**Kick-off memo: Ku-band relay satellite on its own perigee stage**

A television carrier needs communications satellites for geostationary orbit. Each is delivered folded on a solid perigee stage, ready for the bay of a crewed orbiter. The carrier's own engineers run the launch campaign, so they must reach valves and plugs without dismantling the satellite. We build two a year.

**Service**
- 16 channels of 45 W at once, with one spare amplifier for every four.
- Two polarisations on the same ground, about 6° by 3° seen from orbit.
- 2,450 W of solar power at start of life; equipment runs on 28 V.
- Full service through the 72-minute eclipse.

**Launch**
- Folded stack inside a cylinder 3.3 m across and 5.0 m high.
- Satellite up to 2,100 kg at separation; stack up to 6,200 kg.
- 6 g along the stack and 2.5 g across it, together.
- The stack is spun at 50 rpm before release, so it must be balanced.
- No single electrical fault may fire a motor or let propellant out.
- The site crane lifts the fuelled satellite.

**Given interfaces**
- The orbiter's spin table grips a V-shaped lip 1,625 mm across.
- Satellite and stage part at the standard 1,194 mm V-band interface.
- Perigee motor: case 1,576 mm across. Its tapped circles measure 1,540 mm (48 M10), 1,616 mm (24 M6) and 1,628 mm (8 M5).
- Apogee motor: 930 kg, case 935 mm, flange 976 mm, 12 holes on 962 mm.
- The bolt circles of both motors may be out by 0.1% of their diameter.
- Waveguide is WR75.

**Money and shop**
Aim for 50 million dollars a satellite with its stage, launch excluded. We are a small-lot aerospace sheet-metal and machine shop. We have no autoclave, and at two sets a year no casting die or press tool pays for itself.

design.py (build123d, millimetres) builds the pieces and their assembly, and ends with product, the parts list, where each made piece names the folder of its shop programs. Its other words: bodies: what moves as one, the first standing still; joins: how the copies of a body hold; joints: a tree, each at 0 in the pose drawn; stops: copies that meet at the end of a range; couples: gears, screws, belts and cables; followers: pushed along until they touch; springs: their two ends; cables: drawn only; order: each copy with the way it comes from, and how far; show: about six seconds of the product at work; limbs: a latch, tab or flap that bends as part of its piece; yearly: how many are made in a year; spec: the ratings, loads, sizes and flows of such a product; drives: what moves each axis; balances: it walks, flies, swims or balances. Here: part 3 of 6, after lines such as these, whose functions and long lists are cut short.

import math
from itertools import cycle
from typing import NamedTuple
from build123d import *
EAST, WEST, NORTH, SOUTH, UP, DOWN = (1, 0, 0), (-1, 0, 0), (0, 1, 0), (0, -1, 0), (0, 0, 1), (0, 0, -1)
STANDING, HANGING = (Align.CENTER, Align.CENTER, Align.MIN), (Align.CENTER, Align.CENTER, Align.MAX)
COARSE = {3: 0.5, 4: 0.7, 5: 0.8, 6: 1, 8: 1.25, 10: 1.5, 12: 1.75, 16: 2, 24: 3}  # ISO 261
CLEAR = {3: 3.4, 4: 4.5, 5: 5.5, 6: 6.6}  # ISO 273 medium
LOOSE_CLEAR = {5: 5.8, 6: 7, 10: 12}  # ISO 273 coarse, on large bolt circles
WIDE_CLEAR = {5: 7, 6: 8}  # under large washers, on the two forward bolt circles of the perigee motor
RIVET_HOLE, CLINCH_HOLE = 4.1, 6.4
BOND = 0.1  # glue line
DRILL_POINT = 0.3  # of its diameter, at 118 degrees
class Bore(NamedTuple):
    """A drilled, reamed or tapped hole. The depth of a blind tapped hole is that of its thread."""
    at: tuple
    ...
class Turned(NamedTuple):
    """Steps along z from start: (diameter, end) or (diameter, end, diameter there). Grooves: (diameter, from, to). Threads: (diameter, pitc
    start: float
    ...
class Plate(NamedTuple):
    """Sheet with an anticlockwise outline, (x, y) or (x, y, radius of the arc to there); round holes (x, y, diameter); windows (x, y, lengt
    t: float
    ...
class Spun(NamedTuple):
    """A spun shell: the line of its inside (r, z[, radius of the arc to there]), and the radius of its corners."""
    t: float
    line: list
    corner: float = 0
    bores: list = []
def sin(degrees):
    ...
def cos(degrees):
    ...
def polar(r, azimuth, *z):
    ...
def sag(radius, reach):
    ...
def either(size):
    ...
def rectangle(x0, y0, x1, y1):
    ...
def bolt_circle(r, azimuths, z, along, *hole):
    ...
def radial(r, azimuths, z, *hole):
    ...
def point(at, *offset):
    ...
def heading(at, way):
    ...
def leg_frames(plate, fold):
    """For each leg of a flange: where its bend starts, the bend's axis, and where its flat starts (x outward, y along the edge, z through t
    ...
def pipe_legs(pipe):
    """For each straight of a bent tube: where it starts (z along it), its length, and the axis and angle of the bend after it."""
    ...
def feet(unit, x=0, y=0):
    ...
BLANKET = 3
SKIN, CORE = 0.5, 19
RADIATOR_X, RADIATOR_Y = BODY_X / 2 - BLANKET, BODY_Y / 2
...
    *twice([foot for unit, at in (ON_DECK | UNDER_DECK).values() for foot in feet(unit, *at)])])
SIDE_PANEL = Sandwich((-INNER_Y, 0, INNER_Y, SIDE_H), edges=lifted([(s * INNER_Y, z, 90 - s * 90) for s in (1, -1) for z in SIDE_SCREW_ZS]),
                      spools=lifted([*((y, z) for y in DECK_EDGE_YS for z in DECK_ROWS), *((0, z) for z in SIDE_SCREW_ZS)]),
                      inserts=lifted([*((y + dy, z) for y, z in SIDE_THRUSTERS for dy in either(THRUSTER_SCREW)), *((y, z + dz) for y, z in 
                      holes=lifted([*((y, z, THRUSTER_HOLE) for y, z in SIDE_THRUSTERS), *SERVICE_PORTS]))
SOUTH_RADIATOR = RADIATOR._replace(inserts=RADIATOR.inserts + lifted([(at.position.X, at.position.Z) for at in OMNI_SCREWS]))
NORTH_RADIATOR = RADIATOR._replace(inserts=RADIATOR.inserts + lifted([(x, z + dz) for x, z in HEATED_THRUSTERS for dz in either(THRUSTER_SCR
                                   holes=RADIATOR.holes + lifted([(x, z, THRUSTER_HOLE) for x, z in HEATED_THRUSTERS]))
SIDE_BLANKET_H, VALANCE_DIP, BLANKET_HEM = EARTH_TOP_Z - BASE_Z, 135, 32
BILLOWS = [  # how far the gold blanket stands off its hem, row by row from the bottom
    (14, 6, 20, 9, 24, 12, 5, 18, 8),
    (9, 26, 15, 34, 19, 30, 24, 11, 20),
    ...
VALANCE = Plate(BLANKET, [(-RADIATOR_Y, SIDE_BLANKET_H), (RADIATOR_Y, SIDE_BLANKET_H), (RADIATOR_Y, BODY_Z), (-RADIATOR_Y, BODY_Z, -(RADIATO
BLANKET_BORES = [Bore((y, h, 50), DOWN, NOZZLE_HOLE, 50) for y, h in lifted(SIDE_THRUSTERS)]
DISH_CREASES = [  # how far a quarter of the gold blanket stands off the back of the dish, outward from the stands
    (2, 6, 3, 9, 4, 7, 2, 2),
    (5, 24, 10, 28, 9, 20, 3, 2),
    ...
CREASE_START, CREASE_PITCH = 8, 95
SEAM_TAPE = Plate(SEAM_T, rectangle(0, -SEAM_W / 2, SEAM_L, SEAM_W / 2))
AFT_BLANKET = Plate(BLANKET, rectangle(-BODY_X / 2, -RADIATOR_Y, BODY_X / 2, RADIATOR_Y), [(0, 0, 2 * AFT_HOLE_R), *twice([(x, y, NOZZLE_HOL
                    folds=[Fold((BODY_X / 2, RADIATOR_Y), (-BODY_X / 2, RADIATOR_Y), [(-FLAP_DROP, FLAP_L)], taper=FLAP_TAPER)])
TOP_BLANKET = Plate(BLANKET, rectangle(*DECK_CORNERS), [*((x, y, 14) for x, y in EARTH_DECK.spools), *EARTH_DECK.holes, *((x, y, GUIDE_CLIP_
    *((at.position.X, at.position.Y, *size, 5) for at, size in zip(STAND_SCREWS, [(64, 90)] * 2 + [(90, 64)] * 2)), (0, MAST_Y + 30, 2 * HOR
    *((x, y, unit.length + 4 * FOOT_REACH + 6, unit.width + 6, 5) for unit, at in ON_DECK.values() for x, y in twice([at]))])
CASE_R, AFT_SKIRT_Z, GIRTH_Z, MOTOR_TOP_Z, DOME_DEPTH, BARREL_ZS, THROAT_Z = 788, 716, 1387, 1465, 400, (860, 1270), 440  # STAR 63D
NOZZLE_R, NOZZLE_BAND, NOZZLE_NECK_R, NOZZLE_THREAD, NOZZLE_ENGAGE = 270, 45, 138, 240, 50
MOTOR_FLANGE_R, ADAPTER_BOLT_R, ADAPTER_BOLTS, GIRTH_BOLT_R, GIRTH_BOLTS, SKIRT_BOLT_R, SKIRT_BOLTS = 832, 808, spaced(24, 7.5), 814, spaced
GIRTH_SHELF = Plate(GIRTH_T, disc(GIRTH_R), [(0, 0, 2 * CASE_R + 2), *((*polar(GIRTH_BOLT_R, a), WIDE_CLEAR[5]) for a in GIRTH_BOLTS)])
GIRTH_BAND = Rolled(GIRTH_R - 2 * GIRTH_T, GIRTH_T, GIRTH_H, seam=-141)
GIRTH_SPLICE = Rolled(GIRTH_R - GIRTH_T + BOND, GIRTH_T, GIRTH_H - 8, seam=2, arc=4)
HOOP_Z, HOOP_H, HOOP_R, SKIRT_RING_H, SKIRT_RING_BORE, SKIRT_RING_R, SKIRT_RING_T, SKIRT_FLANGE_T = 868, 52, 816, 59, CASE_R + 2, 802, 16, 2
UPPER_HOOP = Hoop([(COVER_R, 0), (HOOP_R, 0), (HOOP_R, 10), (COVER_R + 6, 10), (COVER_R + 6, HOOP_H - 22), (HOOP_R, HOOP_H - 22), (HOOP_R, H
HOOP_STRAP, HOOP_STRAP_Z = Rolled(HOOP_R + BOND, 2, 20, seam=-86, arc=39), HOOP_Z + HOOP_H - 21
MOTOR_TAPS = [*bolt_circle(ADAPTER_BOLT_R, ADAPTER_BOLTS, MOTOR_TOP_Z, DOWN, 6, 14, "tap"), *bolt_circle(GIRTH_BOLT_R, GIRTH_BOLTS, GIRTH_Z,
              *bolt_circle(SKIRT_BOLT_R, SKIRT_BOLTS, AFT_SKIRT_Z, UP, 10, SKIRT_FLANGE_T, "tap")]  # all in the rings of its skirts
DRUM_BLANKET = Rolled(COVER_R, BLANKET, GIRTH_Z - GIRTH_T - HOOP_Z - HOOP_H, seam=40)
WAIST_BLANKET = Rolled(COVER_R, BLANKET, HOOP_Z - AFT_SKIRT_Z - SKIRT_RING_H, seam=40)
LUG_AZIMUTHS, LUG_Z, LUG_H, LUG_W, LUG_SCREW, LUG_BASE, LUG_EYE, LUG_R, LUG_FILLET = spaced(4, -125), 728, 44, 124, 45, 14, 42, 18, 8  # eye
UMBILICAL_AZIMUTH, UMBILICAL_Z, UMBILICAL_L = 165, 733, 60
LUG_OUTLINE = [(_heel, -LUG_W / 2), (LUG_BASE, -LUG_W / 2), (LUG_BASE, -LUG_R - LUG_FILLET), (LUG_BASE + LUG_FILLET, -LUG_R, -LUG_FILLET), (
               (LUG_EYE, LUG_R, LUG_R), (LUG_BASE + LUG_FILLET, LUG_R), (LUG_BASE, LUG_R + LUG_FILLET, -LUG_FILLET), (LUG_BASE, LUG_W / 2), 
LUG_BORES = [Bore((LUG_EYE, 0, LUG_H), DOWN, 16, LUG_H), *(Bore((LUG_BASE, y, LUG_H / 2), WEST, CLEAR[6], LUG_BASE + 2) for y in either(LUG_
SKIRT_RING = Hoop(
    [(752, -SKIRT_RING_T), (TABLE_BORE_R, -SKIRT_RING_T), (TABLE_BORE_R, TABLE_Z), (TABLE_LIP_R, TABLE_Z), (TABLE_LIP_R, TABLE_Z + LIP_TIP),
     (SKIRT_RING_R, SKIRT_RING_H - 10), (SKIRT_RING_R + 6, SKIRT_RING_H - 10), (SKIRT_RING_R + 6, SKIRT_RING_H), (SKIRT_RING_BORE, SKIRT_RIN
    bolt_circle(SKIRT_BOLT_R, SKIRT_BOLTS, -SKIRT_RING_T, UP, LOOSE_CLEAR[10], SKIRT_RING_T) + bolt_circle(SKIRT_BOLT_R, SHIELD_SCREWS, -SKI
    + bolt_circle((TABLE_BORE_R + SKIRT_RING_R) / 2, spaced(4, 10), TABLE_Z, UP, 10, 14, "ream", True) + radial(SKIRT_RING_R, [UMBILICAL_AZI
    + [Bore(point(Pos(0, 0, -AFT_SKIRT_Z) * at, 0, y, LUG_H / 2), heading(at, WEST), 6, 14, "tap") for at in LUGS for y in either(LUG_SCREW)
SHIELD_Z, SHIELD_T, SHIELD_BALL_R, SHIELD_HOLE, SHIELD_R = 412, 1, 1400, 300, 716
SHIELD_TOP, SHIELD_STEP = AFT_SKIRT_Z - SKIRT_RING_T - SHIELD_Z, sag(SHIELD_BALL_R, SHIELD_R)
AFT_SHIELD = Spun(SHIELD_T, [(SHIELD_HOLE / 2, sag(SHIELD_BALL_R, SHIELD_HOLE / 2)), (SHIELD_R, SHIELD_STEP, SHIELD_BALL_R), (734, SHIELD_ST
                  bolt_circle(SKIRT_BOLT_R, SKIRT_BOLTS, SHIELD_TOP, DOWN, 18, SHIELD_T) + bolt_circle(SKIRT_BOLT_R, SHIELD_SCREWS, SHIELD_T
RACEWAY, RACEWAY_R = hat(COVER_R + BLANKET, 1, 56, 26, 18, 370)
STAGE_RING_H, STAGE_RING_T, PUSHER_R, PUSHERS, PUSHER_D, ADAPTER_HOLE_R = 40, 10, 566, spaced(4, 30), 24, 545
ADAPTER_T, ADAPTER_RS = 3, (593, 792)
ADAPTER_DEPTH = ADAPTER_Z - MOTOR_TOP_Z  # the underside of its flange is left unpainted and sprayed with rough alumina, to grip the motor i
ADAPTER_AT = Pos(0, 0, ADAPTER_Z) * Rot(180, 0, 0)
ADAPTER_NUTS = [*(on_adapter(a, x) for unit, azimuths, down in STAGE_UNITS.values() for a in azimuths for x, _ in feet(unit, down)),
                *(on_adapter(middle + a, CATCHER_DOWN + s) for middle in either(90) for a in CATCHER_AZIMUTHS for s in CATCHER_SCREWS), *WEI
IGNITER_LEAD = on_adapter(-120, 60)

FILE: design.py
ADAPTER = Spun(ADAPTER_T, [(ADAPTER_HOLE_R, 0), (ADAPTER_RS[0], 0), (ADAPTER_RS[1], ADAPTER_DEPTH), (MOTOR_FLANGE_R, ADAPTER_DEPTH)], 10, [
    *bolt_circle(PUSHER_R, [-a for a in PUSHERS], 0, DOWN, PUSHER_D + 1, ADAPTER_T), *bolt_circle(SWITCH_R, [-LINK_AZIMUTH], 0, DOWN, 14, ADAPTER_T),
    *bolt_circle(ADAPTER_BOLT_R, ADAPTER_BOLTS, ADAPTER_DEPTH, DOWN, WIDE_CLEAR[6], ADAPTER_T),
    *(Bore(point(ADAPTER_AT.inverse() * at, 0, 0, 0), heading(ADAPTER_AT.inverse() * at, DOWN), d, ADAPTER_T + 0.2) for at, d in [*((at, CLINCH_HOLE) for at in ADAPTER_NUTS), (IGNITER_LEAD, GROMMET_HOLE)])])
PUSHER_Z, PUSHER_FLOOR, PUSHER_STROKE, PUSHER_SPRING = SPLIT_Z - STAGE_RING_H + STAGE_RING_T, -74, 25, (3, 19, 16, 102, 70)  # wire, outside, coils, free, fitted
PUSHER_HOUSING = Turned(PUSHER_FLOOR - 6, [(PUSHER_D, 0), (33, 3), (PUSHER_D, 30)], [(8.1, PUSHER_FLOOR), (20, 30)], edge=0.3)
PUSHER_SEAT, PUSHER_NUT = PUSHER_FLOOR + PUSHER_SPRING[4], PUSHER_FLOOR - 6 - PUSHER_STROKE
PUSHER = Turned(PUSHER_NUT - 14, [(8, PUSHER_SEAT), (19.8, SPLIT_Z + LEDGE_Z - PUSHER_Z)], grooves=[(6, PUSHER_NUT, PUSHER_NUT + 3)], threads=[(8, 1.25, PUSHER_NUT - 14, PUSHER_NUT)], edge=0.6)


# ================================================================ features
def edges_of(outline):
    """Draws lines and arcs through the points into the line that is open."""
    for a, b in zip(outline, outline[1:]):
        if len(b) > 2:
            RadiusArc(a[:2], b[:2], -b[2])
        else:
            Line(a[:2], b[:2])


def closed(outline):
    return outline if outline[0][:2] == outline[-1][:2] else [*outline, outline[0][:2]]


def face_of(outline, plane=Plane.XY):
    with BuildSketch(plane) as sketch:
        with BuildLine():
            edges_of(closed(outline))
        make_face()
    return sketch.sketch


def drill_size(bore):
    """Diameter and depth of the drill that makes the hole, or goes before its tap."""
    if bore.kind != "tap":
        return bore.d, bore.depth
    return round(bore.d - COARSE[bore.d], 2), bore.depth + 3 * COARSE[bore.d] * bore.blind


def drill(bores):
    """Cuts the holes into the part that is open."""
    for size in dict.fromkeys(bore[2:] for bore in bores):
        bore = Bore((0, 0, 0), UP, *size)
        through = not bore.blind and bore.kind != "counterbore"
        mouths = [Plane(each.at, z_dir=each.along).location for each in bores if each[2:] == size]
        with Locations(*(at * Pos(0, 0, -1) for at in mouths)):
            Cylinder(bore.d / 2, bore.depth + 1 + through, align=STANDING, mode=Mode.SUBTRACT)
        if bore.blind and bore.kind != "ream":
            d, depth = drill_size(bore)
            with Locations(*mouths):
                Cylinder(d / 2, depth, align=STANDING, mode=Mode.SUBTRACT)
            with Locations(*(at * Pos(0, 0, depth) for at in mouths)):
                Cone(d / 2, 0, DRILL_POINT * d, align=STANDING, mode=Mode.SUBTRACT)


def pierce(holes):
    """Cuts round holes (x, y, diameter) into the sketch that is open."""
    for d in dict.fromkeys(hole[2] for hole in holes):
        with Locations(*(hole[:2] for hole in holes if hole[2] == d)):
            Circle(d / 2, mode=Mode.SUBTRACT)


def stepped(start, steps):
    """The corners (r, z) of a row of steps."""
    points = []
    for d, end, *there in steps:
        points += [(d / 2, start), ((there or [d])[0] / 2, end)]
        start = end
    return list(dict.fromkeys(points))


def half_section(spec):
    """The outside and the inside of a turned piece as corners (r, z) with z rising, their sharp edges chamfered."""
    outside = stepped(spec.start, spec.outside)
    inside = stepped(spec.start, spec.inside or [(0, outside[-1][1])])
    loop, sides = outside + inside[::-1], ([], [])
    for k, corner in enumerate(loop):
        here = Vector(corner)
        back, on = Vector(loop[k - 1]) - here, Vector(loop[(k + 1) % len(loop)]) - here
        sharp = corner[0] > 0 and on.normalized().cross(back.normalized()).Z > 0.99
        size = min(spec.edge, math.floor(4 * min(back.length, on.length)) / 10) * sharp
        sides[k >= len(outside)].extend([tuple(here + leg.normalized() * size)[:2] for leg in (back, on)] if size else [corner])
    return sides[0], sides[1][::-1]


def turned(spec):
    outside, inside = half_section(spec)
    with BuildPart() as piece:
        revolve(face_of(outside + inside[::-1], Plane.XZ), Axis.Z)
        for d, z0, z1 in spec.grooves:
            revolve(face_of(rectangle(d / 2, z0, max(r for r, _ in outside) + 1, z1), Plane.XZ), Axis.Z, mode=Mode.SUBTRACT)
        drill(spec.bores)
    return piece.part


def sheet(plate):
    with BuildPart() as piece:
        with BuildSketch():
            add(face_of(plate.outline))
            pierce(plate.holes)
            for x, y, *size in plate.windows:
                with Locations((x, y)):
                    RectangleRounded(*size, mode=Mode.SUBTRACT)
        extrude(amount=plate.t)
        for fold in plate.folds:
            width = math.dist(fold.a, fold.b)
            for leg, ((start, axis, flat), (angle, length)) in enumerate(zip(leg_frames(plate, fold), fold.legs)):
                revolve(face_of(rectangle(0, 0, width, plate.t), Plane(start * Plane.YZ.location)), axis, abs(angle))
                with BuildSketch(Plane(flat)):
                    Polygon((0, 0), (length, fold.taper), (length, width - fold.taper), (0, width), align=None)
                    pierce([hole[1:] for hole in fold.holes if hole[0] == leg])
                extrude(amount=plate.t)
    return piece.part


def skin_of(panel):
    posts = [(x + POST_SCREW * cos(a), y + POST_SCREW * sin(a)) for x, y in panel.pads for a in POST_SCREWS]
    return Plate(SKIN, rectangle(*panel.corners), [*panel.holes, *((x, y, CLEAR[5]) for x, y in panel.inserts + panel.spools + posts)])


def core(panel):
    with BuildPart() as piece:
        with BuildSketch():
            add(face_of(rectangle(*panel.corners)))
            pierce([*panel.holes, *((x, y, INSERT_D + BOND) for x, y in panel.inserts + panel.spools), *((x, y, POST_FOOT_D + BOND) for x, y in panel.pads)])
            for x, y, *size in panel.cuts:
                with Locations((x, y)):
                    Rectangle(*size, mode=Mode.SUBTRACT)
        extrude(amount=CORE)
        drill([Bore((x, y, CORE / 2), polar(-1, facing, 0), INSERT_D + BOND, CORE, "counterbore") for x, y, facing in panel.edges])
    return piece.part


def meridian(azimuth):
    return Plane((0, 0, 0), polar(1, azimuth, 0), polar(1, azimuth - 90, 0))


def rolled(shell):
    with BuildPart() as piece:
        revolve(face_of(rectangle(shell.inner, 0, shell.inner + shell.t, shell.height), meridian(shell.seam - shell.arc)), Axis.Z, shell.arc)
        drill([bore for azimuth, z, d in shell.holes for bore in radial(shell.inner + shell.t, [azimuth], z, d, shell.t)])
    return piece.part


def hoop(ring):
    with BuildPart() as piece:
        revolve(face_of(ring.section, meridian(-ring.arc / 2)), Axis.Z, ring.arc)
        drill(ring.bores)
    return piece.part


def mandrel_line(shell):
    with BuildLine() as line:
        edges_of(shell.line)
        if shell.corner:
            fillet([v for v in line.vertices() if all(math.dist((v.X, v.Y), end[:2]) > 1 for end in (shell.line[0], shell.line[-1]))], shell.corner)
    wire = line.wire()
    return wire if (wire @ 0).X < (wire @ 1).X else Wire([edge.reversed() for edge in wire.order_edges()[::-1]])


def spun(shell):
    with BuildPart() as piece:
        with BuildSketch(Plane.XZ):
            with BuildLine():
                add(mandrel_line(shell).offset_2d(shell.t, side=Side.RIGHT))
            make_face()
        revolve(axis=Axis.Z)
        drill(shell.bores)
    return piece.part


def ball(radius, more, mode=Mode.ADD):
    """A ball that rests on the origin, made larger by more, into the part that is open."""
    with Locations((0, 0, radius)):
        Sphere(radius + more, rotation=(90, 0, 0), mode=mode)


def section_of(section, plane=Plane.XY):
    """The cross-section of a stock bar or tube."""
    kind, d, w, h, wall, corner = (section.get(word) for word in ("type", "d", "w", "h", "wall", "r"))
    with BuildSketch(plane) as sketch:
        if d:
            Circle(d / 2)
            if wall:
                Circle(d / 2 - wall, mode=Mode.SUBTRACT)
        elif kind == "rect":
            Rectangle(w, h)
        elif kind == "box":
            RectangleRounded(w, h, corner)
            if corner > wall:
                RectangleRounded(w - 2 * wall, h - 2 * wall, corner - wall, mode=Mode.SUBTRACT)
            else:
                Rectangle(w - 2 * wall, h - 2 * wall, mode=Mode.SUBTRACT)
        elif kind == "angle":
            Polygon((0, 0), (w, 0), (w, wall), (wall, wall), (wall, h), (0, h), align=None)
        else:
            Rectangle(w, h, align=(Align.CENTER, Align.MIN))
            with Locations((0, wall)):
                Rectangle(w - 2 * wall, h, align=(Align.CENTER, Align.MIN), mode=Mode.SUBTRACT)
    return sketch.sketch


def piped(pipe):
    with BuildPart() as piece:
        for at, length, axis, angle in pipe_legs(pipe):
            extrude(section_of(pipe.section, Plane(at)), length)
            if angle:
                revolve(section_of(pipe.section, Plane(at).offset(length)), axis, angle)
    return piece.part


def sawn(bar):
    with BuildPart() as piece:
        extrude(section_of(bar.section, Plane.XY.offset(-100)), bar.length + 200)
        for z, keep in ((0, Keep.TOP), (bar.length, Keep.BOTTOM)):
            split(bisect_by=Plane((0, 0, z), z_dir=(-sin(bar.mitre), 0, cos(bar.mitre))), keep=keep)
        drill(bar.bores)
    return piece.part


def prism(outline, height, bores):
    with BuildPart() as piece:
        extrude(face_of(outline), height, dir=UP)
        drill(bores)
    return piece.part


def ring(outer, inner, start, end):
    return turned(Turned(start, [(outer, end)], [(inner, end)], edge=0))


def housed(unit):
    """A bought unit: case with the seam of its cover, feet and sockets."""
    with BuildPart() as piece:
        with BuildSketch():
            RectangleRounded(unit.length + 4 * FOOT_REACH, min(unit.width, 60), 4)
        extrude(amount=FOOT_T)
        for inset, height in ((0, unit.height - 4), (1, unit.height)):
            Box(unit.length - 2 * inset, unit.width - 2 * inset, height, align=STANDING)
        with Locations(*((x, y, unit.height) for x, y in unit.ports)):
            Cylinder(7, PORT_H, align=STANDING)
        drill([Bore((x, y, FOOT_T), DOWN, CLEAR[5], FOOT_T) for x, y in feet(unit)])
    return piece.part


def coil_spring(wire, outer, coils, free, fitted):
    return ring(outer, outer - 2 * wire, 0, fitted)


def torsion_spring(turns):
    with BuildPart() as piece:
        add(ring(2 * COIL_R + WIRE, 2 * COIL_R - WIRE, -WIRE / 2, turns * COIL_PITCH + WIRE / 2))
        for angle, z, way in ((0, 0.01, -90), (360 * turns, turns * COIL_PITCH - 0.01, 90)):
            with BuildSketch(Plane(polar(COIL_R, angle, z), z_dir=polar(1, angle + way, 0))):
                Circle(WIRE / 2 - 0.02)
            extrude(amount=SPRING_LEG)
    return piece.part


# ================================================================ structure
def make_insert():
    return turned(INSERT)


def make_spool():
    return turned(SPOOL)


def make_aft_ring():
    return hoop(AFT_RING)


def make_base_cone():
    return spun(BASE_CONE)


def make_knuckle_ring():
    return hoop(KNUCKLE_RING)


def make_thrust_cylinder():
    return rolled(CYLINDER)


def make_motor_ring():
    return hoop(MOTOR_RING)


def make_motor_gasket():
    return sheet(MOTOR_GASKET)


def make_top_ring():
    return hoop(TOP_RING)


def make_stringer():
    return sheet(STRINGER)


def make_wide_bulkhead():
    return sheet(WIDE_BULKHEAD)


def make_narrow_bulkhead():
    return sheet(NARROW_BULKHEAD)


def make_wheel_rib():
    return sawn(WHEEL_RIB)


def make_nut_strip():
    return sawn(NUT_STRIP)


def make_hoist_lug():
    return sheet(HOIST_LUG)


def make_trim_weight():
    return sawn(TRIM_WEIGHT)


def make_drive_chord():
    return sheet(CHORD)


def make_base_deck_skin():
    return sheet(skin_of(BASE_DECK))


def make_earth_deck_skin():
    return sheet(skin_of(EARTH_DECK))


def make_side_panel_skin():
    return sheet(skin_of(SIDE_PANEL))


def make_south_radiator_skin():
    return sheet(skin_of(SOUTH_RADIATOR))


def make_north_radiator_skin():
    return sheet(skin_of(NORTH_RADIATOR))


def make_base_deck_core():
    return core(BASE_DECK)


def make_earth_deck_core():
    return core(EARTH_DECK)


def make_side_panel_core():
    return core(SIDE_PANEL)


def make_south_radiator_core():
    return core(SOUTH_RADIATOR)


def make_north_radiator_core():
    return core(NORTH_RADIATOR)


# ================================================================ hydrazine system
def make_tank_half():
    return spun(TANK_HALF)


def make_tank_vane():
    return sheet(TANK_VANE)

def make_tank_boss():
    return turned(TANK_BOSS)


def make_tank_strut():
    return sawn(TANK_STRUT)


def make_tank_cleat():
    return sawn(TANK_CLEAT)


def make_header():
    return sawn(HEADER)


def make_long_pipe():
    return sawn(LONG_PIPE)


def make_short_pipe():
    return sawn(SHORT_PIPE)


def make_upper_short_line():
    return piped(LINES["Upper short line"])


def make_lower_short_line():
    return piped(LINES["Lower short line"])


def make_aft_short_line():
    return piped(LINES["Aft short line"])


def make_upper_long_line():
    return piped(LINES["Upper long line"])


def make_lower_long_line():
    return piped(LINES["Lower long line"])


def make_aft_long_line():
    return piped(LINES["Aft long line"])


def make_east_heated_line():
    return piped(LINES["East heated line"])


def make_west_heated_line():
    return piped(LINES["West heated line"])


def make_heated_branch():
    return piped(LINES["Heated branch"])


def make_tee():
    """The run lies along y, and the branch points down."""
    with BuildPart() as tee:
        Box(10, 10, 10)
        Cylinder(PIPE_D / 2, 2 * TEE_REACH, rotation=(90, 0, 0))
        Cylinder(PIPE_D / 2, TEE_REACH, align=HANGING)
        bore = PIPE_D - 2 * LINE_TUBE["wall"]
        drill([Bore((0, TEE_REACH, 0), SOUTH, bore, 2 * TEE_REACH), Bore((0, 0, -TEE_REACH), UP, bore - 1, TEE_REACH, "counterbore")])
    return tee.part


def line_clip(foot, post, width, floor, top):
    """A stand-off with a round foot, and jaws for a line that runs along y."""
    with BuildPart() as clip:
        Cylinder(foot / 2, 2, align=STANDING)
        Box(post, 12, top, align=STANDING)
        with Locations((0, 0, floor)):
            Box(width, foot, top, align=STANDING, mode=Mode.SUBTRACT)
    return clip.part


def make_line_clip():
    return line_clip(24, 12, PIPE_D, CLIP_H - PIPE_D / 2, CLIP_H + PIPE_D)


def make_tank_heater():
    """A foil patch with its thermostat in the middle."""
    rim, boss = TANK_HEATER_D / 2, THERMOSTAT_D / 2
    under, over = TANK_R + BOND, TANK_R + BOND + FOIL_T
    with BuildPart() as heater:
        revolve(face_of([(0, BOND), (rim, BOND - sag(under, rim), -under), (rim, BOND + FOIL_T - sag(over, rim)), (boss, BOND + FOIL_T - sag(over, boss), over),
                         (boss, THERMOSTAT_H), (0, THERMOSTAT_H)], Plane.XZ), Axis.Z)
    return heater.part


def make_hydrazine():
    """50 litres in a tank of 76; the rest is helium, at 24 bar when full and 8 bar when empty."""
    with BuildPart() as fill:
        revolve(face_of([polar(TANK_R - TANK_T - 0.3, a) for a in range(-90, 91, 10)], Plane.XZ), Axis.Z)  # the ball of liquid
        split(bisect_by=Plane.XY.offset(56), keep=Keep.BOTTOM)
        split(bisect_by=Plane.XY.offset(-VANE_POLE), keep=Keep.TOP)
        with BuildSketch(Plane.XZ):
            Circle(TANK_R)
            Circle(VANE_R - VANE_W - 0.5, mode=Mode.SUBTRACT)
        extrude(amount=TANK_VANE.t, both=True, mode=Mode.SUBTRACT)
    return fill.part


def make_filter():
    """Along the header; the pipes of both tanks enter from the sides."""
    reach = HEADER_X - TANK_X
    return turned(Turned(-25, [(FILTER_D, 25), (20, reach + SOCKET)], [(0, -10), (12, reach), (HEADER_D + 0.1, reach + SOCKET)], bores=[
        Bore((x, 0, 0), (-x, 0, 0), d, depth, "counterbore") for x in either(FILTER_D / 2) for d, depth in ((PIPE_D + 0.05, SOCKET), (5, FILTER_D / 2))]))


def make_pressure_sensor():
    return turned(Turned(-8, [(HEADER_D - 4.1, 0), (HEADER_D, 8), (22, 24)]))


def make_latch_valve():
    return turned(Turned(4, [(STUB_D, 26), (28, LATCH_H - 12), (PIPE_D, LATCH_H)]))


def make_fill_valve():
    return turned(Turned(4, [(STUB_D, 24), (16, 42), (11, 52)]))


def make_helium_valve():
    return turned(Turned(-SOCKET, [(PIPE_D, 16), (14, 32), (10, 42)]))


def make_pipe_clamp():
    height = HEADER_Z - BASE_DECK_Z
    with BuildPart() as clamp:
        with BuildSketch(Plane.YZ):
            Polygon((-10, 0), (CLAMP_REACH + 9, 0), (CLAMP_REACH + 9, FOOT_T), (10, FOOT_T), (10, height), (-10, height), align=None)
            with Locations((0, height)):
                Circle(11)
                Circle(HEADER_D / 2, mode=Mode.SUBTRACT)
        extrude(amount=7, both=True)
        drill([Bore((0, CLAMP_REACH, FOOT_T), DOWN, CLEAR[5], FOOT_T)])
    return clamp.part


def thruster(chamber):
    """Union and valve behind the flange, catalyst bed and nozzle in front of it."""
    with BuildPart() as piece:
        add(turned(Turned(-THRUSTER_BACK, [(11, 8 - THRUSTER_BACK), (THRUSTER_HOLE - 2, 0), (12, 16), (chamber, 38), (10, 42), (10, 60, 24)], [(0, 42), (4, 60, 22)])))
        with BuildSketch():
            SlotCenterToCenter(2 * THRUSTER_SCREW, 22)
            pierce([(x, 0, CLEAR[5]) for x in either(THRUSTER_SCREW)])
        extrude(amount=FOOT_T)
        with BuildSketch(Plane.XY.offset(-THRUSTER_BACK)):
            RegularPolygon(7, 6, major_radius=False)
            Circle(PIPE_D / 2 + 0.05, mode=Mode.SUBTRACT)
        extrude(amount=-UNION_L)
    return piece.part


def make_thruster():
    return thruster(18)


def make_heated_thruster():
    return thruster(30)


def make_apogee_motor():
    flange = MOTOR_RING_Z - GASKET_T
    top, low, neck = APOGEE_TOP_Z - 10 - APOGEE_R, flange - APOGEE_FLANGE_T, 120
    throat = low - math.sqrt(APOGEE_R**2 - neck**2)
    with BuildPart() as motor:
        revolve(face_of([(0, throat), (55, throat), (292, APOGEE_LIP_Z), (298, APOGEE_LIP_Z), (neck, throat - 50), (neck, throat), (APOGEE_R, low, APOGEE_R), (APOGEE_FLANGE_R, low), (APOGEE_FLANGE_R, flange),
                         (APOGEE_R, flange), (APOGEE_R, top), (70, top + math.sqrt(APOGEE_R**2 - 70**2), APOGEE_R), (70, APOGEE_TOP_Z), (0, APOGEE_TOP_Z)], Plane.XZ), Axis.Z)
        drill(bolt_circle(MOTOR_BOLT_R, MOTOR_BOLTS, flange, DOWN, LOOSE_CLEAR[6], APOGEE_FLANGE_T))  # the flange is drilled to order
    return motor.part


# ================================================================ wing
def fork_leaf(x0, x1, length, sides):
    """A leaf with a pair of ears at each of the sides (x of the outer face, the way that it looks)."""
    with BuildPart() as piece:
        extrude(face_of(rectangle(LEAF_NEAR, -length, LEAF_FAR, STOP), Plane.YZ.offset(x0)), x1 - x0, dir=EAST)
        for x, way in sides:
            for start, thickness in ((0, EAR_T), (HINGE_W - FAR_EAR_T, FAR_EAR_T)):
                extrude(face_of(FORK_EAR, Plane.YZ.offset(x - way * start)), thickness, dir=(-way, 0, 0))
    return piece.part


def make_hinge_fork():
    with BuildPart() as fork:
        add(fork_leaf(-HINGE_W, 0, LEAF_L, [(0, 1)]))
        drill(FORK_BORES)
    return fork.part


def make_root_bracket():
    with BuildPart() as bracket:
        add(fork_leaf(-BOOM_X, BOOM_X, ROOT_BACK, [(BOOM_X, 1), (-BOOM_X, -1)]))
        drill(ROOT_BORES)
    return bracket.part


def make_hinge_tongue():
    with BuildPart() as tongue:
        extrude(face_of(rectangle(-LEAF_FAR, -LEAF_L, -LEAF_NEAR, -STOP), Plane.YZ), HINGE_W, dir=WEST)
        extrude(face_of(TONGUE_EAR, Plane.YZ.offset(TONGUE_X)), EAR_T / 2, both=True)
        with Locations((TONGUE_X, -EAR_R, 0)):
            Box(EAR_T, 2 * LATCH_NOTCH, LATCH_PIN + 0.1, mode=Mode.SUBTRACT)
        drill(TONGUE_BORES)
    return tongue.part


def make_left_tongue():
    with BuildPart() as tongue:
        add(make_hinge_tongue())
        mirror(about=Plane.YZ, mode=Mode.REPLACE)
    return tongue.part


def make_hinge_ball():
    with BuildPart() as inner:
        Sphere(6.5)
        Box(13, 13, BALL_W, mode=Mode.INTERSECT)
        Hole(HINGE_PIN / 2)
    return inner.part


def make_hinge_race():
    with BuildPart() as race:
        Cylinder(RACE_D / 2, RACE_W)
        Sphere(6.55, mode=Mode.SUBTRACT)
    return race.part


def make_latch_plunger():
    """From the back of the leaf to its pin, which rides on the tongue's ear until it finds the notch."""
    return turned(Turned(0, [(6, CORE - 1), (LATCH_PIN, LEAF_FAR - EAR_R - 0.02)], edge=0.4))


def make_spring_arbor():
    return turned(ARBOR)


def make_hinge_shim():
    return ring(13, HINGE_PIN + 0.2, 0, HINGE_SHIM)


def make_hinge_spring():
    return torsion_spring(HINGE_TURNS)


def make_root_spring():
    return torsion_spring(ROOT_TURNS)


def make_hinge_pulley():
    return turned(PULLEY)


def make_root_pulley():
    return turned(ROOT_PULLEY)


def make_fairlead():
    return sawn(FAIRLEAD)


def make_sheave():
    """From the fairlead's face; the wheel turns on a ball bearing round its hub."""
    middle, rim = SHEAVE_Y - FAIRLEAD_T / 2, 2 * (SHEAVE_R + SYNC_D)
    return turned(Turned(0, [(8, middle - SHEAVE_W / 2), (rim, middle + SHEAVE_W / 2), (8, 2 * middle)], [(5.1, 2 * middle)], [(2 * SHEAVE_R - SYNC_D, middle - 2, middle + 2)], edge=0.3))


def make_turnbuckle():
    """Swaged on both ends of a loop; its barrel sets the links in step, and its spring keeps 50 N in the cable, hot or cold."""
    end = TURNBUCKLE_L / 2
    return turned(Turned(-end, [(4, 10 - end), (9, end - 10), (4, end)], [(SYNC_D + 0.1, end)], edge=0))


def make_damper_hub():
    return turned(Turned(0, [(DAMPER_HUB_D, DAMPER_L)], [(8.2, DAMPER_L)], bores=[PULLEY.bores[0]._replace(blind=True)]))


def make_damper_drum():
    """Turns round the hub, whose vanes drive silicone oil through a throttle; its lever lies on the side of the boom."""
    proud = (BOOM_TUBE["w"] - HINGE_W) / 2
    with BuildPart() as drum:
        with BuildSketch(Plane.XY.offset(proud)):
            Polygon((-80, -PITCH / 2 - 8), (-10, -PITCH / 2 - 8), (10, -10), (-12, 8 - PITCH / 2), (-80, 8 - PITCH / 2), align=None)
        extrude(amount=PULLEY_T - proud)
        with Locations((0, 0, proud)):
            Cylinder(DAMPER_D / 2, DAMPER_L - proud, align=STANDING)
        Hole(DAMPER_HUB_D / 2 + 0.1)
    return drum.part


def make_boom_tube():
    return sawn(INNER_BOOM)


def make_boom_rung():
    return sawn(RUNG)


def make_yoke_root():
    return sawn(YOKE_ROOT)


def make_yoke_socket():
    return sawn(YOKE_SOCKET)


def make_yoke_arm():
    return sawn(YOKE_ARM)


def make_yoke_beam():
    return sawn(YOKE_BEAM)


def make_solar_panel_skin():
    return sheet(skin_of(SOLAR_PANEL))


def make_solar_panel_core():
    return core(SOLAR_PANEL)


def make_tip_panel_core():
    return core(TIP_PANEL)


def make_cell_blanket():
    """Circuits of covered silicon cells on one film, with the gaps between the circuits."""
    width = PANEL_W - 2 * CELL_EDGE
    with BuildPart() as blanket:
        extrude(face_of(rectangle(-width / 2, CELL_EDGE, width / 2, PANEL_H - CELL_EDGE)), CELL_T / 2, dir=UP)
        with BuildSketch():
            for low, high, rows in CELL_BANDS:
                with Locations((0, (low + high) / 2)):
                    with GridLocations(width / CELL_COLUMNS, (high - low) / rows, CELL_COLUMNS, rows):
                        Rectangle(width / CELL_COLUMNS - CELL_GAP, (high - low) / rows - CELL_GAP)
        extrude(amount=CELL_T)
        drill([Bore((0, z - PANEL_Z, CELL_T), DOWN, CUP_FLANGE + 8, CELL_T) for z in TIE_ZS] + [Bore((x, z - PANEL_Z, CELL_T), DOWN, SNUBBER_D + 8, CELL_T) for x, z in SNUBBERS])
    return blanket.part


def make_inner_cell_blanket():
    """On the first panel, where it leaves room for the yoke's snubbers."""
    with BuildPart() as blanket:
        add(make_cell_blanket())
        drill([Bore((x, z - PANEL_Z, CELL_T), DOWN, SNUBBER_D + 8, CELL_T) for x, z in ELBOW_SNUBBERS])
    return blanket.part


def make_diode_box():
    with BuildPart() as case:
        Box(*DIODE_BOX, align=STANDING)
    return case.part


def make_hold_cup():
    return turned(HOLD_CUP)


def make_release_head():
    return turned(RELEASE_HEAD)


def make_hold_post():
    return turned(HOLD_POST)


def make_post_pad():
    return turned(POST_PAD)


def make_disc_stack():
    return ring(DISC_D, DISC_BORE, ROD_SEAT, POST_ROOF)


def make_rod_buffer():
    """Fills the post behind the rod, and takes its recoil of 31 J."""
    return turned(Turned(0, [(POST_BORE - 1, TIE_ROD.start)], edge=0))


def make_snubber_post():
    return turned(SNUBBER_POST)


def make_snubber_block():
    return sawn(SNUBBER_BLOCK)


def make_boom_snubber():
    return sawn(BOOM_SNUBBER)


def make_yoke_snubber():
    return sawn(YOKE_SNUBBER)


def make_snubber_pad():
    return sheet(SNUBBER_PAD)


def make_tie_rod():
    return turned(TIE_ROD)


def make_pin_puller():
    """From its nose, which screws into the release head, to its socket."""
    return turned(Turned(-PULLER_NOSE, [(PULLER_THREAD, 0), (26, PULLER_L - 10), (12, PULLER_L)], [(PULL_PIN + 0.1, 8), (14.1, 14 + PULL_STROKE), (0, PULLER_L)]))


def make_puller_pin():
    return turned(Turned(-PULL_REACH, [(PULL_PIN, 8), (14, 14)]))


# ================================================================ wing drive
def make_output_housing():
    return turned(OUTPUT_HOUSING)


def make_hub_shaft():
    return turned(HUB_SHAFT)


def make_bearing_plate():
    return turned(BEARING_PLATE)


def make_motor_cup():
    return turned(MOTOR_CUP)


def make_rotor_shaft():
    return turned(ROTOR_SHAFT)


def make_flexspline():
    return turned(Turned(FLEX_Z, [(62.4, SPLINE_Z), (63.4, PLATE_Z - 2)], [(17.05, FLEX_Z + 7), (61.4, PLATE_Z - 2)], edge=0, bores=FLEX_TAPS))


def make_circular_spline():
    return turned(Turned(SPLINE_Z, [(SPLINE_D, PLATE_Z)], [(63.6, PLATE_Z)], bores=bolt_circle(SPLINE_BOLT_R, SPLINE_BOLTS, PLATE_Z, DOWN, CLEAR[4], PLATE_Z - SPLINE_Z)))


def make_wave_generator():
    return ring(61.2, 24, SPLINE_Z + 2, PLATE_Z - 1)


def make_stepper_stator():
    return ring(57.95, 38.6, STATOR_Z, STATOR_Z + STATOR_L)


def make_stepper_rotor():
    return ring(38, 28.05, STATOR_Z, STATOR_Z + STATOR_L)


def make_rotor_wave_washer():
    return ring(36.6, 31, WAVE_ZS[0], WAVE_ZS[0] + WAVE_T)


def make_shaft_wave_washer():
    return ring(31.6, 26, WAVE_ZS[1], WAVE_ZS[1] + WAVE_T)


def make_potentiometer():
    with BuildPart() as case:
        with BuildSketch():
            SlotCenterToCenter(2 * POT_SCREW, 10, rotation=90)
            pierce([(0, y, CLEAR[3]) for y in either(POT_SCREW)])
        extrude(amount=3)
        Cylinder(22, POT_T, align=STANDING)
        Hole(10)
    return case.part


def make_potentiometer_hub():
    return ring(19.8, 15.05, 0, POT_T)


def make_south_torque_tube():
    return sawn(SOUTH_TUBE)


def make_north_torque_tube():
    return sawn(NORTH_TUBE)


def make_shaft_coupling():
    """Socket, bellows and spigot, with a hole for a spring pin at each end."""
    depth, end = 2 * PIN_SET + 1, COUPLING_L + 2 * PIN_SET
    return turned(Turned(0, [(20, depth + 3), (28, COUPLING_L - 4), (20, COUPLING_L), (TUBE_SPIGOT, end)], [(15, depth), (0, end)], [(21, z, z + 2) for z in range(depth + 6, COUPLING_L - 6, 4)],
                         bores=[Bore((0, 10, z), SOUTH, SPRING_PIN, 20) for z in (PIN_SET, COUPLING_L + PIN_SET)], edge=0.3))


def make_spring_pin():
    return ring(SPRING_PIN, 2.4, -10, 10)


def make_stub_housing():
    return turned(STUB_HOUSING)


def make_stub_shaft():
    with BuildPart() as shaft:
        add(turned(STUB_SHAFT))
        with Locations((0, 0, STUB_END)):
            Box(30, SLOT_W, SLOT_DEPTH, align=STANDING, mode=Mode.SUBTRACT)  # takes the slip ring's dogs
    return shaft.part


def make_stub_spacer():
    return turned(STUB_SPACER)


def make_slip_ring():
    return turned(Turned(SLIP_END + 4, [(42, SLIP_Z - 5), (STUB_BODY, SLIP_Z)], [(24, SLIP_Z)], bores=bolt_circle(SLIP_BOLT_R, SLIP_BOLTS, SLIP_Z, DOWN, CLEAR[4], 5)))


def make_slip_ring_rotor():
    with BuildPart() as rotor:
        add(turned(Turned(SLIP_END - 2 * PIN_SET, [(TUBE_SPIGOT, SLIP_END), (23.8, STUB_END - 1)], [(0, SLIP_Z - 12), (CABLE_BORE, STUB_END - 1)],
                          bores=[Bore((0, TUBE_SPIGOT / 2, SLIP_END - PIN_SET), SOUTH, SPRING_PIN, TUBE_SPIGOT)])))
        with Locations(*((x, 0, STUB_END - 1) for x in either(8))):
            Box(4.5, SLOT_W - 0.1, SLOT_DEPTH, align=STANDING)
    return rotor.part


# ================================================================ momentum wheel
def make_wheel_base():
    width, depth = SEAL_GROOVE
    with BuildPart() as base:
        add(turned(WHEEL_BASE))
        revolve(face_of(rectangle(SEAL_R - width / 2, WHEEL_PLATE - depth, SEAL_R + width / 2, WHEEL_PLATE), Plane.XZ), Axis.Z, mode=Mode.SUBTRACT)
    return base.part


def make_wheel_spindle():
    return turned(SPINDLE)


def make_wheel_spacer():
    return turned(WHEEL_SPACER)


def make_wheel_hub():
    return turned(WHEEL_HUB)


def make_flywheel():
    return turned(FLYWHEEL)


def make_wheel_lid():
    return spun(WHEEL_LID)


def make_wheel_stator():
    return ring(85.95, 62, 0, WHEEL_STATOR_H)


def make_wheel_magnets():
    return ring(60, 48.05, 0, WHEEL_STATOR_H)


def make_lid_seal():
    with BuildPart() as seal:
        Torus(SEAL_R, SEAL_CORD / 2)
    return seal.part


def make_feedthrough():
    return turned(Turned(-WHEEL_PLATE, [(12, 0), (20, 6), (14, FEEDTHROUGH_L)]))


def make_wheel_saddle():
    with BuildPart() as saddle:
        extrude(face_of(SADDLE_OUTLINE, Plane.XY.offset(-SADDLE_UNDER)), SADDLE_UNDER + SADDLE_OVER, dir=UP)
        drill(SADDLE_BORES)
    return saddle.part


def make_shim_ring():
    return ring(13, TRUNNION + 0.1, 0, SHIM_T)


def make_pivot_pedestal():
    return prism(PEDESTAL_OUTLINE, PEDESTAL_T, PEDESTAL_BORES)

def make_cage_post():
    return turned(CAGE_POST)


def make_pivot_actuator():
    with BuildPart() as case:
        with BuildSketch():
            SlotCenterToCenter(2 * ACTUATOR_SCREW, 16)
            pierce([(x, 0, CLEAR[4]) for x in either(ACTUATOR_SCREW)])
        extrude(amount=FOOT_T)
        Cylinder(25, ACTUATOR_L, align=STANDING)
        Cylinder(TRUNNION / 2 + 0.05, 12, align=STANDING, mode=Mode.SUBTRACT)
    return case.part


def make_pivot_output():
    cross_hole = Bore((TRUNNION / 2, 0, CROSS_PIN_X - PEDESTAL_GAP / 2 - PEDESTAL_T), WEST, SPRING_PIN, TRUNNION)
    return turned(Turned(-PEDESTAL_T - 22, [(TRUNNION, 11.9)], bores=[cross_hole]))


# ================================================================ electrics
def make_battery_plate():
    return sheet(BATTERY_PLATE)


def make_cell_sleeve():
    return sawn(CELL_SLEEVE)


def make_battery_cell():
    with BuildPart() as cell:
        Cylinder(CELL_D / 2, CELL_L, align=STANDING)
        chamfer(cell.edges().filter_by(GeomType.CIRCLE), 15)  # its domed ends
        with Locations(*((x, 0, CELL_L) for x in either(POST_X))):
            Cylinder(4, PORT_H, align=STANDING)
    return cell.part


def make_board_case():
    with BuildPart() as case:
        with BuildSketch():
            RectangleRounded(CASE_L + 4 * FOOT_REACH, CASE_W, CASE_CORNER)
        extrude(amount=FOOT_T)
        Box(CASE_L, CASE_W, CASE_H, align=STANDING)
        for length, width, floor in CASE_POCKETS:
            with BuildSketch(Plane.XY.offset(floor)):
                RectangleRounded(length, width, CASE_CORNER)
            extrude(amount=CASE_H, mode=Mode.SUBTRACT)
        with Locations(*((x, -CASE_W / 2, NOTCH_Z) for x in SOCKET_XS)):
            Box(SOCKET_W, 4 * CASE_WALL, CASE_H, align=STANDING, mode=Mode.SUBTRACT)
        drill(CASE_BORES)
    return case.part


def make_case_lid():
    return sheet(CASE_LID)


def bare_board():
    with BuildPart() as board:
        with BuildSketch():
            RectangleRounded(BOARD_L, BOARD_W, BOARD_CORNER)
            pierce([(x, y, 3.2) for x, y in BOARD_SCREWS + BOARD_LOCKS])
        extrude(amount=BOARD_T)
    return board.part


def make_drive_board():
    return bare_board()


def make_firing_board():
    return bare_board()


def d_sub(wall):
    """Right-angle DB-25, from its flange: two jack posts take the screws of the mating plug, and two locks are soldered into the board."""
    with BuildPart() as connector:
        extrude(face_of(rectangle(-SOCKET_W / 2 + 0.5, 0, SOCKET_W / 2 - 0.5, SOCKET_BACK)), SOCKET_H, dir=UP)
        with BuildSketch(Plane.XZ):
            with Locations((0, SOCKET_H / 2)):
                Trapezoid(39 + 2 * wall, 8.4 + 2 * wall, 80, rotation=180)
            with Locations(*((x, SOCKET_H / 2) for x in either(JACK_X))):
                RegularPolygon(2.4, 6, major_radius=False)
                Circle(1.4, mode=Mode.SUBTRACT)
        extrude(amount=SOCKET_OUT)
        with Locations(*((x, LOCK_BACK, 0) for x in either(JACK_X))):
            Cylinder(1.5, BOARD_T + 1, align=HANGING)
    return connector.part


def make_board_plug():
    return d_sub(0.5)


def make_board_socket():
    return d_sub(0)


def make_panel_heater():
    with BuildPart() as heater:
        Box(HEATER_L, HEATER_W, FOIL_T, align=STANDING)
        Cylinder(THERMOSTAT_D / 2, THERMOSTAT_H, align=STANDING)
    return heater.part


def make_grommet():
    end = GROMMET_GROOVE / 2 + GROMMET_LIP
    return turned(Turned(-end, [(GROMMET_HOLE + 2, end)], [(15, end)], [(GROMMET_HOLE - 0.2, *either(GROMMET_GROOVE / 2))]))


def make_heat_pipe():
    with BuildPart() as pipe:
        Box(HEAT_PIPE_L, HEAT_PIPE_W, CORE, align=STANDING)
    return pipe.part


def make_mirror_sheet():
    return prism(rectangle(0, 0, MIRROR_XS[1] - MIRROR_XS[0], MIRROR_ZS[1] - MIRROR_ZS[0]), MIRROR_T, [])


def make_separation_switch():
    """Screws into the ledge from below; its plunger stands on the stage ring."""
    return turned(Turned(PUSHER_Z - SPLIT_Z - LEDGE_Z - LEDGE_T, [(6, -LEDGE_T - 14), (22, -LEDGE_T), (12, 0), (10, SWITCH_H)]))


def make_separation_socket():
    """Screws into the ledge from below."""
    mouth = LINK_Z - SPLIT_Z - LEDGE_Z - LEDGE_T
    return turned(Turned(mouth, [(20, -LEDGE_T), (12, 0), (10, SWITCH_H)], [(12.2, mouth + LINK_NOSE + 0.5), (0, SWITCH_H)]))


def make_separation_plug():
    """Screws into the stage ring from above."""
    face = LINK_Z - PUSHER_Z
    return turned(Turned(-2 * STAGE_RING_T, [(10, -STAGE_RING_T), (12, 0), (20, face), (12, face + LINK_NOSE)]))


# ================================================================ antennas
def make_rear_shell():
    with BuildPart() as shell:
        ball(SPHERE_R, DISH_T)
        split(bisect_by=Plane.XY.offset(DISH_DEPTH), keep=Keep.BOTTOM)
        with Locations((0, 0, DISH_DEPTH)):
            Cylinder(DISH_RIM_R, DISH_T, align=HANGING)
        ball(SPHERE_R, 0, Mode.SUBTRACT)
        Hole(DISH_VENT / 2)
    return shell.part


def bowl(outer, inner, depth):
    """Part of the front shell's sphere, between two depths below its back."""
    with BuildPart() as shell:
        ball(FRONT_R, -outer)
        split(bisect_by=Plane.XY.offset(depth), keep=Keep.BOTTOM)
        ball(FRONT_R, -inner, Mode.SUBTRACT)
    return shell.part


def make_front_shell():
    return bowl(0, FRONT_T, FRONT_DEPTH)


def make_polarising_grid():
    return bowl(FRONT_T + BOND, FRONT_T + BOND + GRID_T, FRONT_DEPTH - 2)


def make_rim_band():
    return hoop(RIM_BAND)


def make_rim_rib():
    with BuildPart() as rib:
        add(rolled(RIM_RIB))
        split(bisect_by=RIM_RIB_TOP, keep=Keep.BOTTOM)
    return rib.part


def make_shell_rib():
    return sheet(SHELL_RIB)


def make_low_rib():
    return sheet(LOW_RIB)


def make_sunshield():
    return sheet(SUNSHIELD)


def make_long_stand():
    return sheet(LONG_STAND)


def make_cross_stand():
    return sheet(CROSS_STAND)


def make_feed_mast():
    return sawn(MAST)


def make_mast_base():
    return sheet(MAST_BASE)


def make_feed_plate():
    return sheet(FEED_PLATE)


def make_feed_horn():
    return turned(HORN)


def feed_guide(section, height):
    """Up from the diplexer, and round into the horn."""
    with BuildPart() as guide:
        with BuildLine(Plane.YZ):
            rise = Line((0, 0), (0, height))
            turn = JernArc(rise @ 1, rise % 1, GUIDE_BEND, GUIDE_TURN)
            Line(turn @ 1, turn @ 1 + (turn % 1) * GUIDE_LEAD)
        sweep(section_of(section, Plane((0, 0, 0), SOUTH, UP)))
    return guide.part


def make_waveguide():
    return feed_guide(GUIDE_TUBE, GUIDE_RISE)


def make_crossed_waveguide():
    return feed_guide(CROSSED_TUBE, GUIDE_RISE - TWIST_L)


def make_south_trunk():
    return piped(SOUTH_TRUNK)


def make_north_trunk():
    return piped(NORTH_TRUNK)


def make_guide_flange():
    with BuildPart() as flange:
        with BuildSketch():
            RectangleRounded(GUIDE_FLANGE, GUIDE_FLANGE, 3)
            Rectangle(GUIDE_A + BOND, GUIDE_B + BOND, mode=Mode.SUBTRACT)
            pierce([(s * x, y, CLEAR[4]) for x, y in GUIDE_SCREWS for s in (1, -1)])
        extrude(amount=GUIDE_FLANGE_T)
    return flange.part


def make_guide_twist():
    """The key reaches the lower screws through the upper flange."""
    with BuildPart() as twist:
        Cylinder(GUIDE_A / 2 + 2, TWIST_L, align=STANDING)
        for z, thickness in ((0, GUIDE_FLANGE_T), (TWIST_L, -2 * GUIDE_FLANGE_T)):
            with BuildSketch(Plane.XY.offset(z)):
                RectangleRounded(GUIDE_FLANGE, GUIDE_FLANGE, 3)
                pierce([(x, y, CLEAR[4]) for x, y in GUIDE_SCREWS])
            extrude(amount=thickness)
        guide_port(TWIST_PORT)
    return twist.part


def guide_port(port):
    """Cuts the mouth of a WR75 port and its tapped holes into the part that is open."""
    with Locations(port):
        Box(GUIDE_A - 2 * GUIDE_WALL, GUIDE_B - 2 * GUIDE_WALL, 15, align=HANGING, mode=Mode.SUBTRACT)
    drill(guide_taps(port))


def with_ports(unit, ports):
    with BuildPart() as piece:
        add(housed(unit))
        for port in ports:
            guide_port(port)
    return piece.part


def make_diplexer():
    return with_ports(DIPLEXER, DIPLEXER_PORTS)


def make_output_multiplexer():
    return with_ports(OUTPUT_MUX, [MUX_PORT])


def make_guide_clip():
    return line_clip(GUIDE_CLIP_D, GUIDE_A + 8, GUIDE_A, TRUNK_H - GUIDE_B / 2, TRUNK_H + GUIDE_B / 2)


def make_sensor_post():
    return turned(SENSOR_POST)


def make_spin_weight():
    return sawn(SPIN_WEIGHT)


def make_command_rod():
    return sawn(OMNI_ROD)


def make_rod_bracket():
    return sheet(OMNI_BRACKET)


def make_command_antenna():
    with BuildPart() as antenna:
        add(turned(Turned(-30, [(OMNI_D - 2 - 2 * BOND, 0), (OMNI_D + 8, OMNI_TIP_L)], edge=0)))
        fillet(antenna.edges().sort_by(Axis.Z)[-1], 14)
    return antenna.part


# ================================================================ blankets
def billow_points(margin=0):
    """The underside of a side blanket as rows of points, flat along its hem."""
    across = [(RADIATOR_Y - BLANKET_HEM) * (2 * k / (len(BILLOWS[0]) + 1) - 1) for k in range(len(BILLOWS[0]) + 2)]
    up = [BLANKET_HEM + (SIDE_BLANKET_H - 2 * BLANKET_HEM) * k / (len(BILLOWS) + 1) for k in range(len(BILLOWS) + 2)]
    drawn = {(i + 2, j + 2): (row[i - 1] - lift, BILLOWS[j - 3][i] - lift, lift) for j, row in enumerate(BILLOWS) for i, lift in enumerate(row)}  # each billow pulls its crease aside
    return [[Vector(u, v) + drawn.get((i, j), (0, 0, 0)) for i, u in enumerate([-RADIATOR_Y - margin, *across, RADIATOR_Y + margin])]
            for j, v in enumerate([-margin, *up, SIDE_BLANKET_H + margin])]


def creased(rows, thickness):
    """A cloth that is creased between the points."""
    facets = []
    for j, (low, high) in enumerate(zip(rows, rows[1:])):
        for i, (a, b, c, d) in enumerate(zip(low, low[1:], high[1:], high)):
            facets += [(a, b, c), (a, c, d)] if (i + j) % 2 else [(a, b, d), (b, c, d)]
    rim = rows[0][:-1] + [row[-1] for row in rows[:-1]] + rows[-1][:0:-1] + [row[0] for row in rows[:0:-1]]
    lift = Vector(0, 0, thickness)
    facets += [[p + lift for p in facet] for facet in facets] + [(a, b, b + lift, a + lift) for a, b in zip(rim, rim[1:] + rim[:1])]
    return Solid(Shell([Face(Wire.make_polygon(facet)) for facet in facets])).fix()


def make_side_blanket():
    with BuildPart() as blanket:
        add(creased(billow_points(), BLANKET))
        drill(BLANKET_BORES)
    return blanket.part


def crease_points():
    """The underside of a quarter of the dish's blanket, as heights behind the plane of the rim."""
    reach = lambda k: CREASE_START + k * CREASE_PITCH
    return [[Vector(reach(i), reach(j), math.sqrt(BACK_R**2 - reach(i) ** 2 - reach(j) ** 2) - SPHERE_R + DISH_DEPTH + lift) for i, lift in enumerate(row)] for j, row in enumerate(DISH_CREASES)]


def make_dish_blanket():
    with BuildPart() as blanket:
        add(creased(crease_points(), BLANKET))
        split(bisect_by=Plane.XY.offset(DISH_T))
    return blanket.part


def make_seam_tape():
    return sheet(SEAM_TAPE)


def make_valance():
    return sheet(VALANCE)


def make_aft_blanket():
    return sheet(AFT_BLANKET)


def make_top_blanket():
    return sheet(TOP_BLANKET)


def make_drum_blanket():
    return rolled(DRUM_BLANKET)


def make_waist_blanket():
    return rolled(WAIST_BLANKET)


# ================================================================ perigee stage
def make_perigee_motor():
    low, high = BARREL_ZS
    rim = CASE_R - 1
    ball = (rim**2 + DOME_DEPTH**2) / (2 * DOME_DEPTH)
    with BuildPart() as motor:
        revolve(face_of([(0, low - DOME_DEPTH), (rim, low, ball), (rim, high), (0, high + DOME_DEPTH, ball)], Plane.XZ), Axis.Z)  # its domes
        skirts = [(752, AFT_SKIRT_Z), (CASE_R, AFT_SKIRT_Z), (CASE_R, GIRTH_Z), (826, GIRTH_Z), (826, GIRTH_Z + 12), (CASE_R, GIRTH_Z + 12), (CASE_R, MOTOR_TOP_Z - 14), (MOTOR_FLANGE_R, MOTOR_TOP_Z - 14),
                  (MOTOR_FLANGE_R, MOTOR_TOP_Z), (780, MOTOR_TOP_Z), (780, high), (0, high), (0, low), (780, low), (780, AFT_SKIRT_Z + SKIRT_FLANGE_T), (752, AFT_SKIRT_Z + SKIRT_FLANGE_T)]
        revolve(face_of(skirts, Plane.XZ), Axis.Z)
        with Locations((0, 0, THROAT_Z)):
            Cylinder(NOZZLE_NECK_R, low - THROAT_Z, align=STANDING)
            Cylinder(NOZZLE_THREAD / 2, NOZZLE_ENGAGE + 8, align=STANDING, mode=Mode.SUBTRACT)
        with Locations((0, 0, high + DOME_DEPTH - 10)):
            Cylinder(80, 24, align=STANDING)  # igniter
        drill(MOTOR_TAPS)
    return motor.part


def make_exit_cone():
    with BuildPart() as cone:
        revolve(face_of([(NOZZLE_R - 10, 0), (NOZZLE_R, 0), (NOZZLE_R, 10), (NOZZLE_R - 10, NOZZLE_BAND), (NOZZLE_R - 15, NOZZLE_BAND), (NOZZLE_NECK_R, THROAT_Z - 20), (NOZZLE_NECK_R, THROAT_Z), (NOZZLE_THREAD / 2, THROAT_Z),
                         (NOZZLE_THREAD / 2, THROAT_Z + NOZZLE_ENGAGE), (100, THROAT_Z + NOZZLE_ENGAGE)], Plane.XZ), Axis.Z)
    return cone.part


def make_girth_shelf():
    return sheet(GIRTH_SHELF)


def make_girth_band():
    return rolled(GIRTH_BAND)


def make_girth_splice():
    return rolled(GIRTH_SPLICE)


def make_hoop_strap():
    return rolled(HOOP_STRAP)


def make_upper_hoop():
    return hoop(UPPER_HOOP)


def make_skirt_ring():
    return hoop(SKIRT_RING)


def make_restraint_lug():
    return prism(LUG_OUTLINE, LUG_H, LUG_BORES)


def make_aft_shield():
    with BuildPart() as shield:
        ball(SHIELD_BALL_R, SHIELD_T)
        split(bisect_by=Plane.XY.offset(SHIELD_STEP), keep=Keep.BOTTOM)
        ball(SHIELD_BALL_R, 0, Mode.SUBTRACT)
        add(spun(AFT_SHIELD._replace(line=[(SHIELD_R + 0.2, SHIELD_STEP), *AFT_SHIELD.line[2:]])))
        Hole(SHIELD_HOLE / 2)
    return shield.part


def make_raceway():
    return sheet(RACEWAY)


def make_umbilical():
    return turned(Turned(-11, [(24, 0), (60, 8), (48, UMBILICAL_L - 12), (56, UMBILICAL_L)], [(0, UMBILICAL_L - 10), (44, UMBILICAL_L)], edge=1))


def make_stage_adapter():
    return spun(ADAPTER)
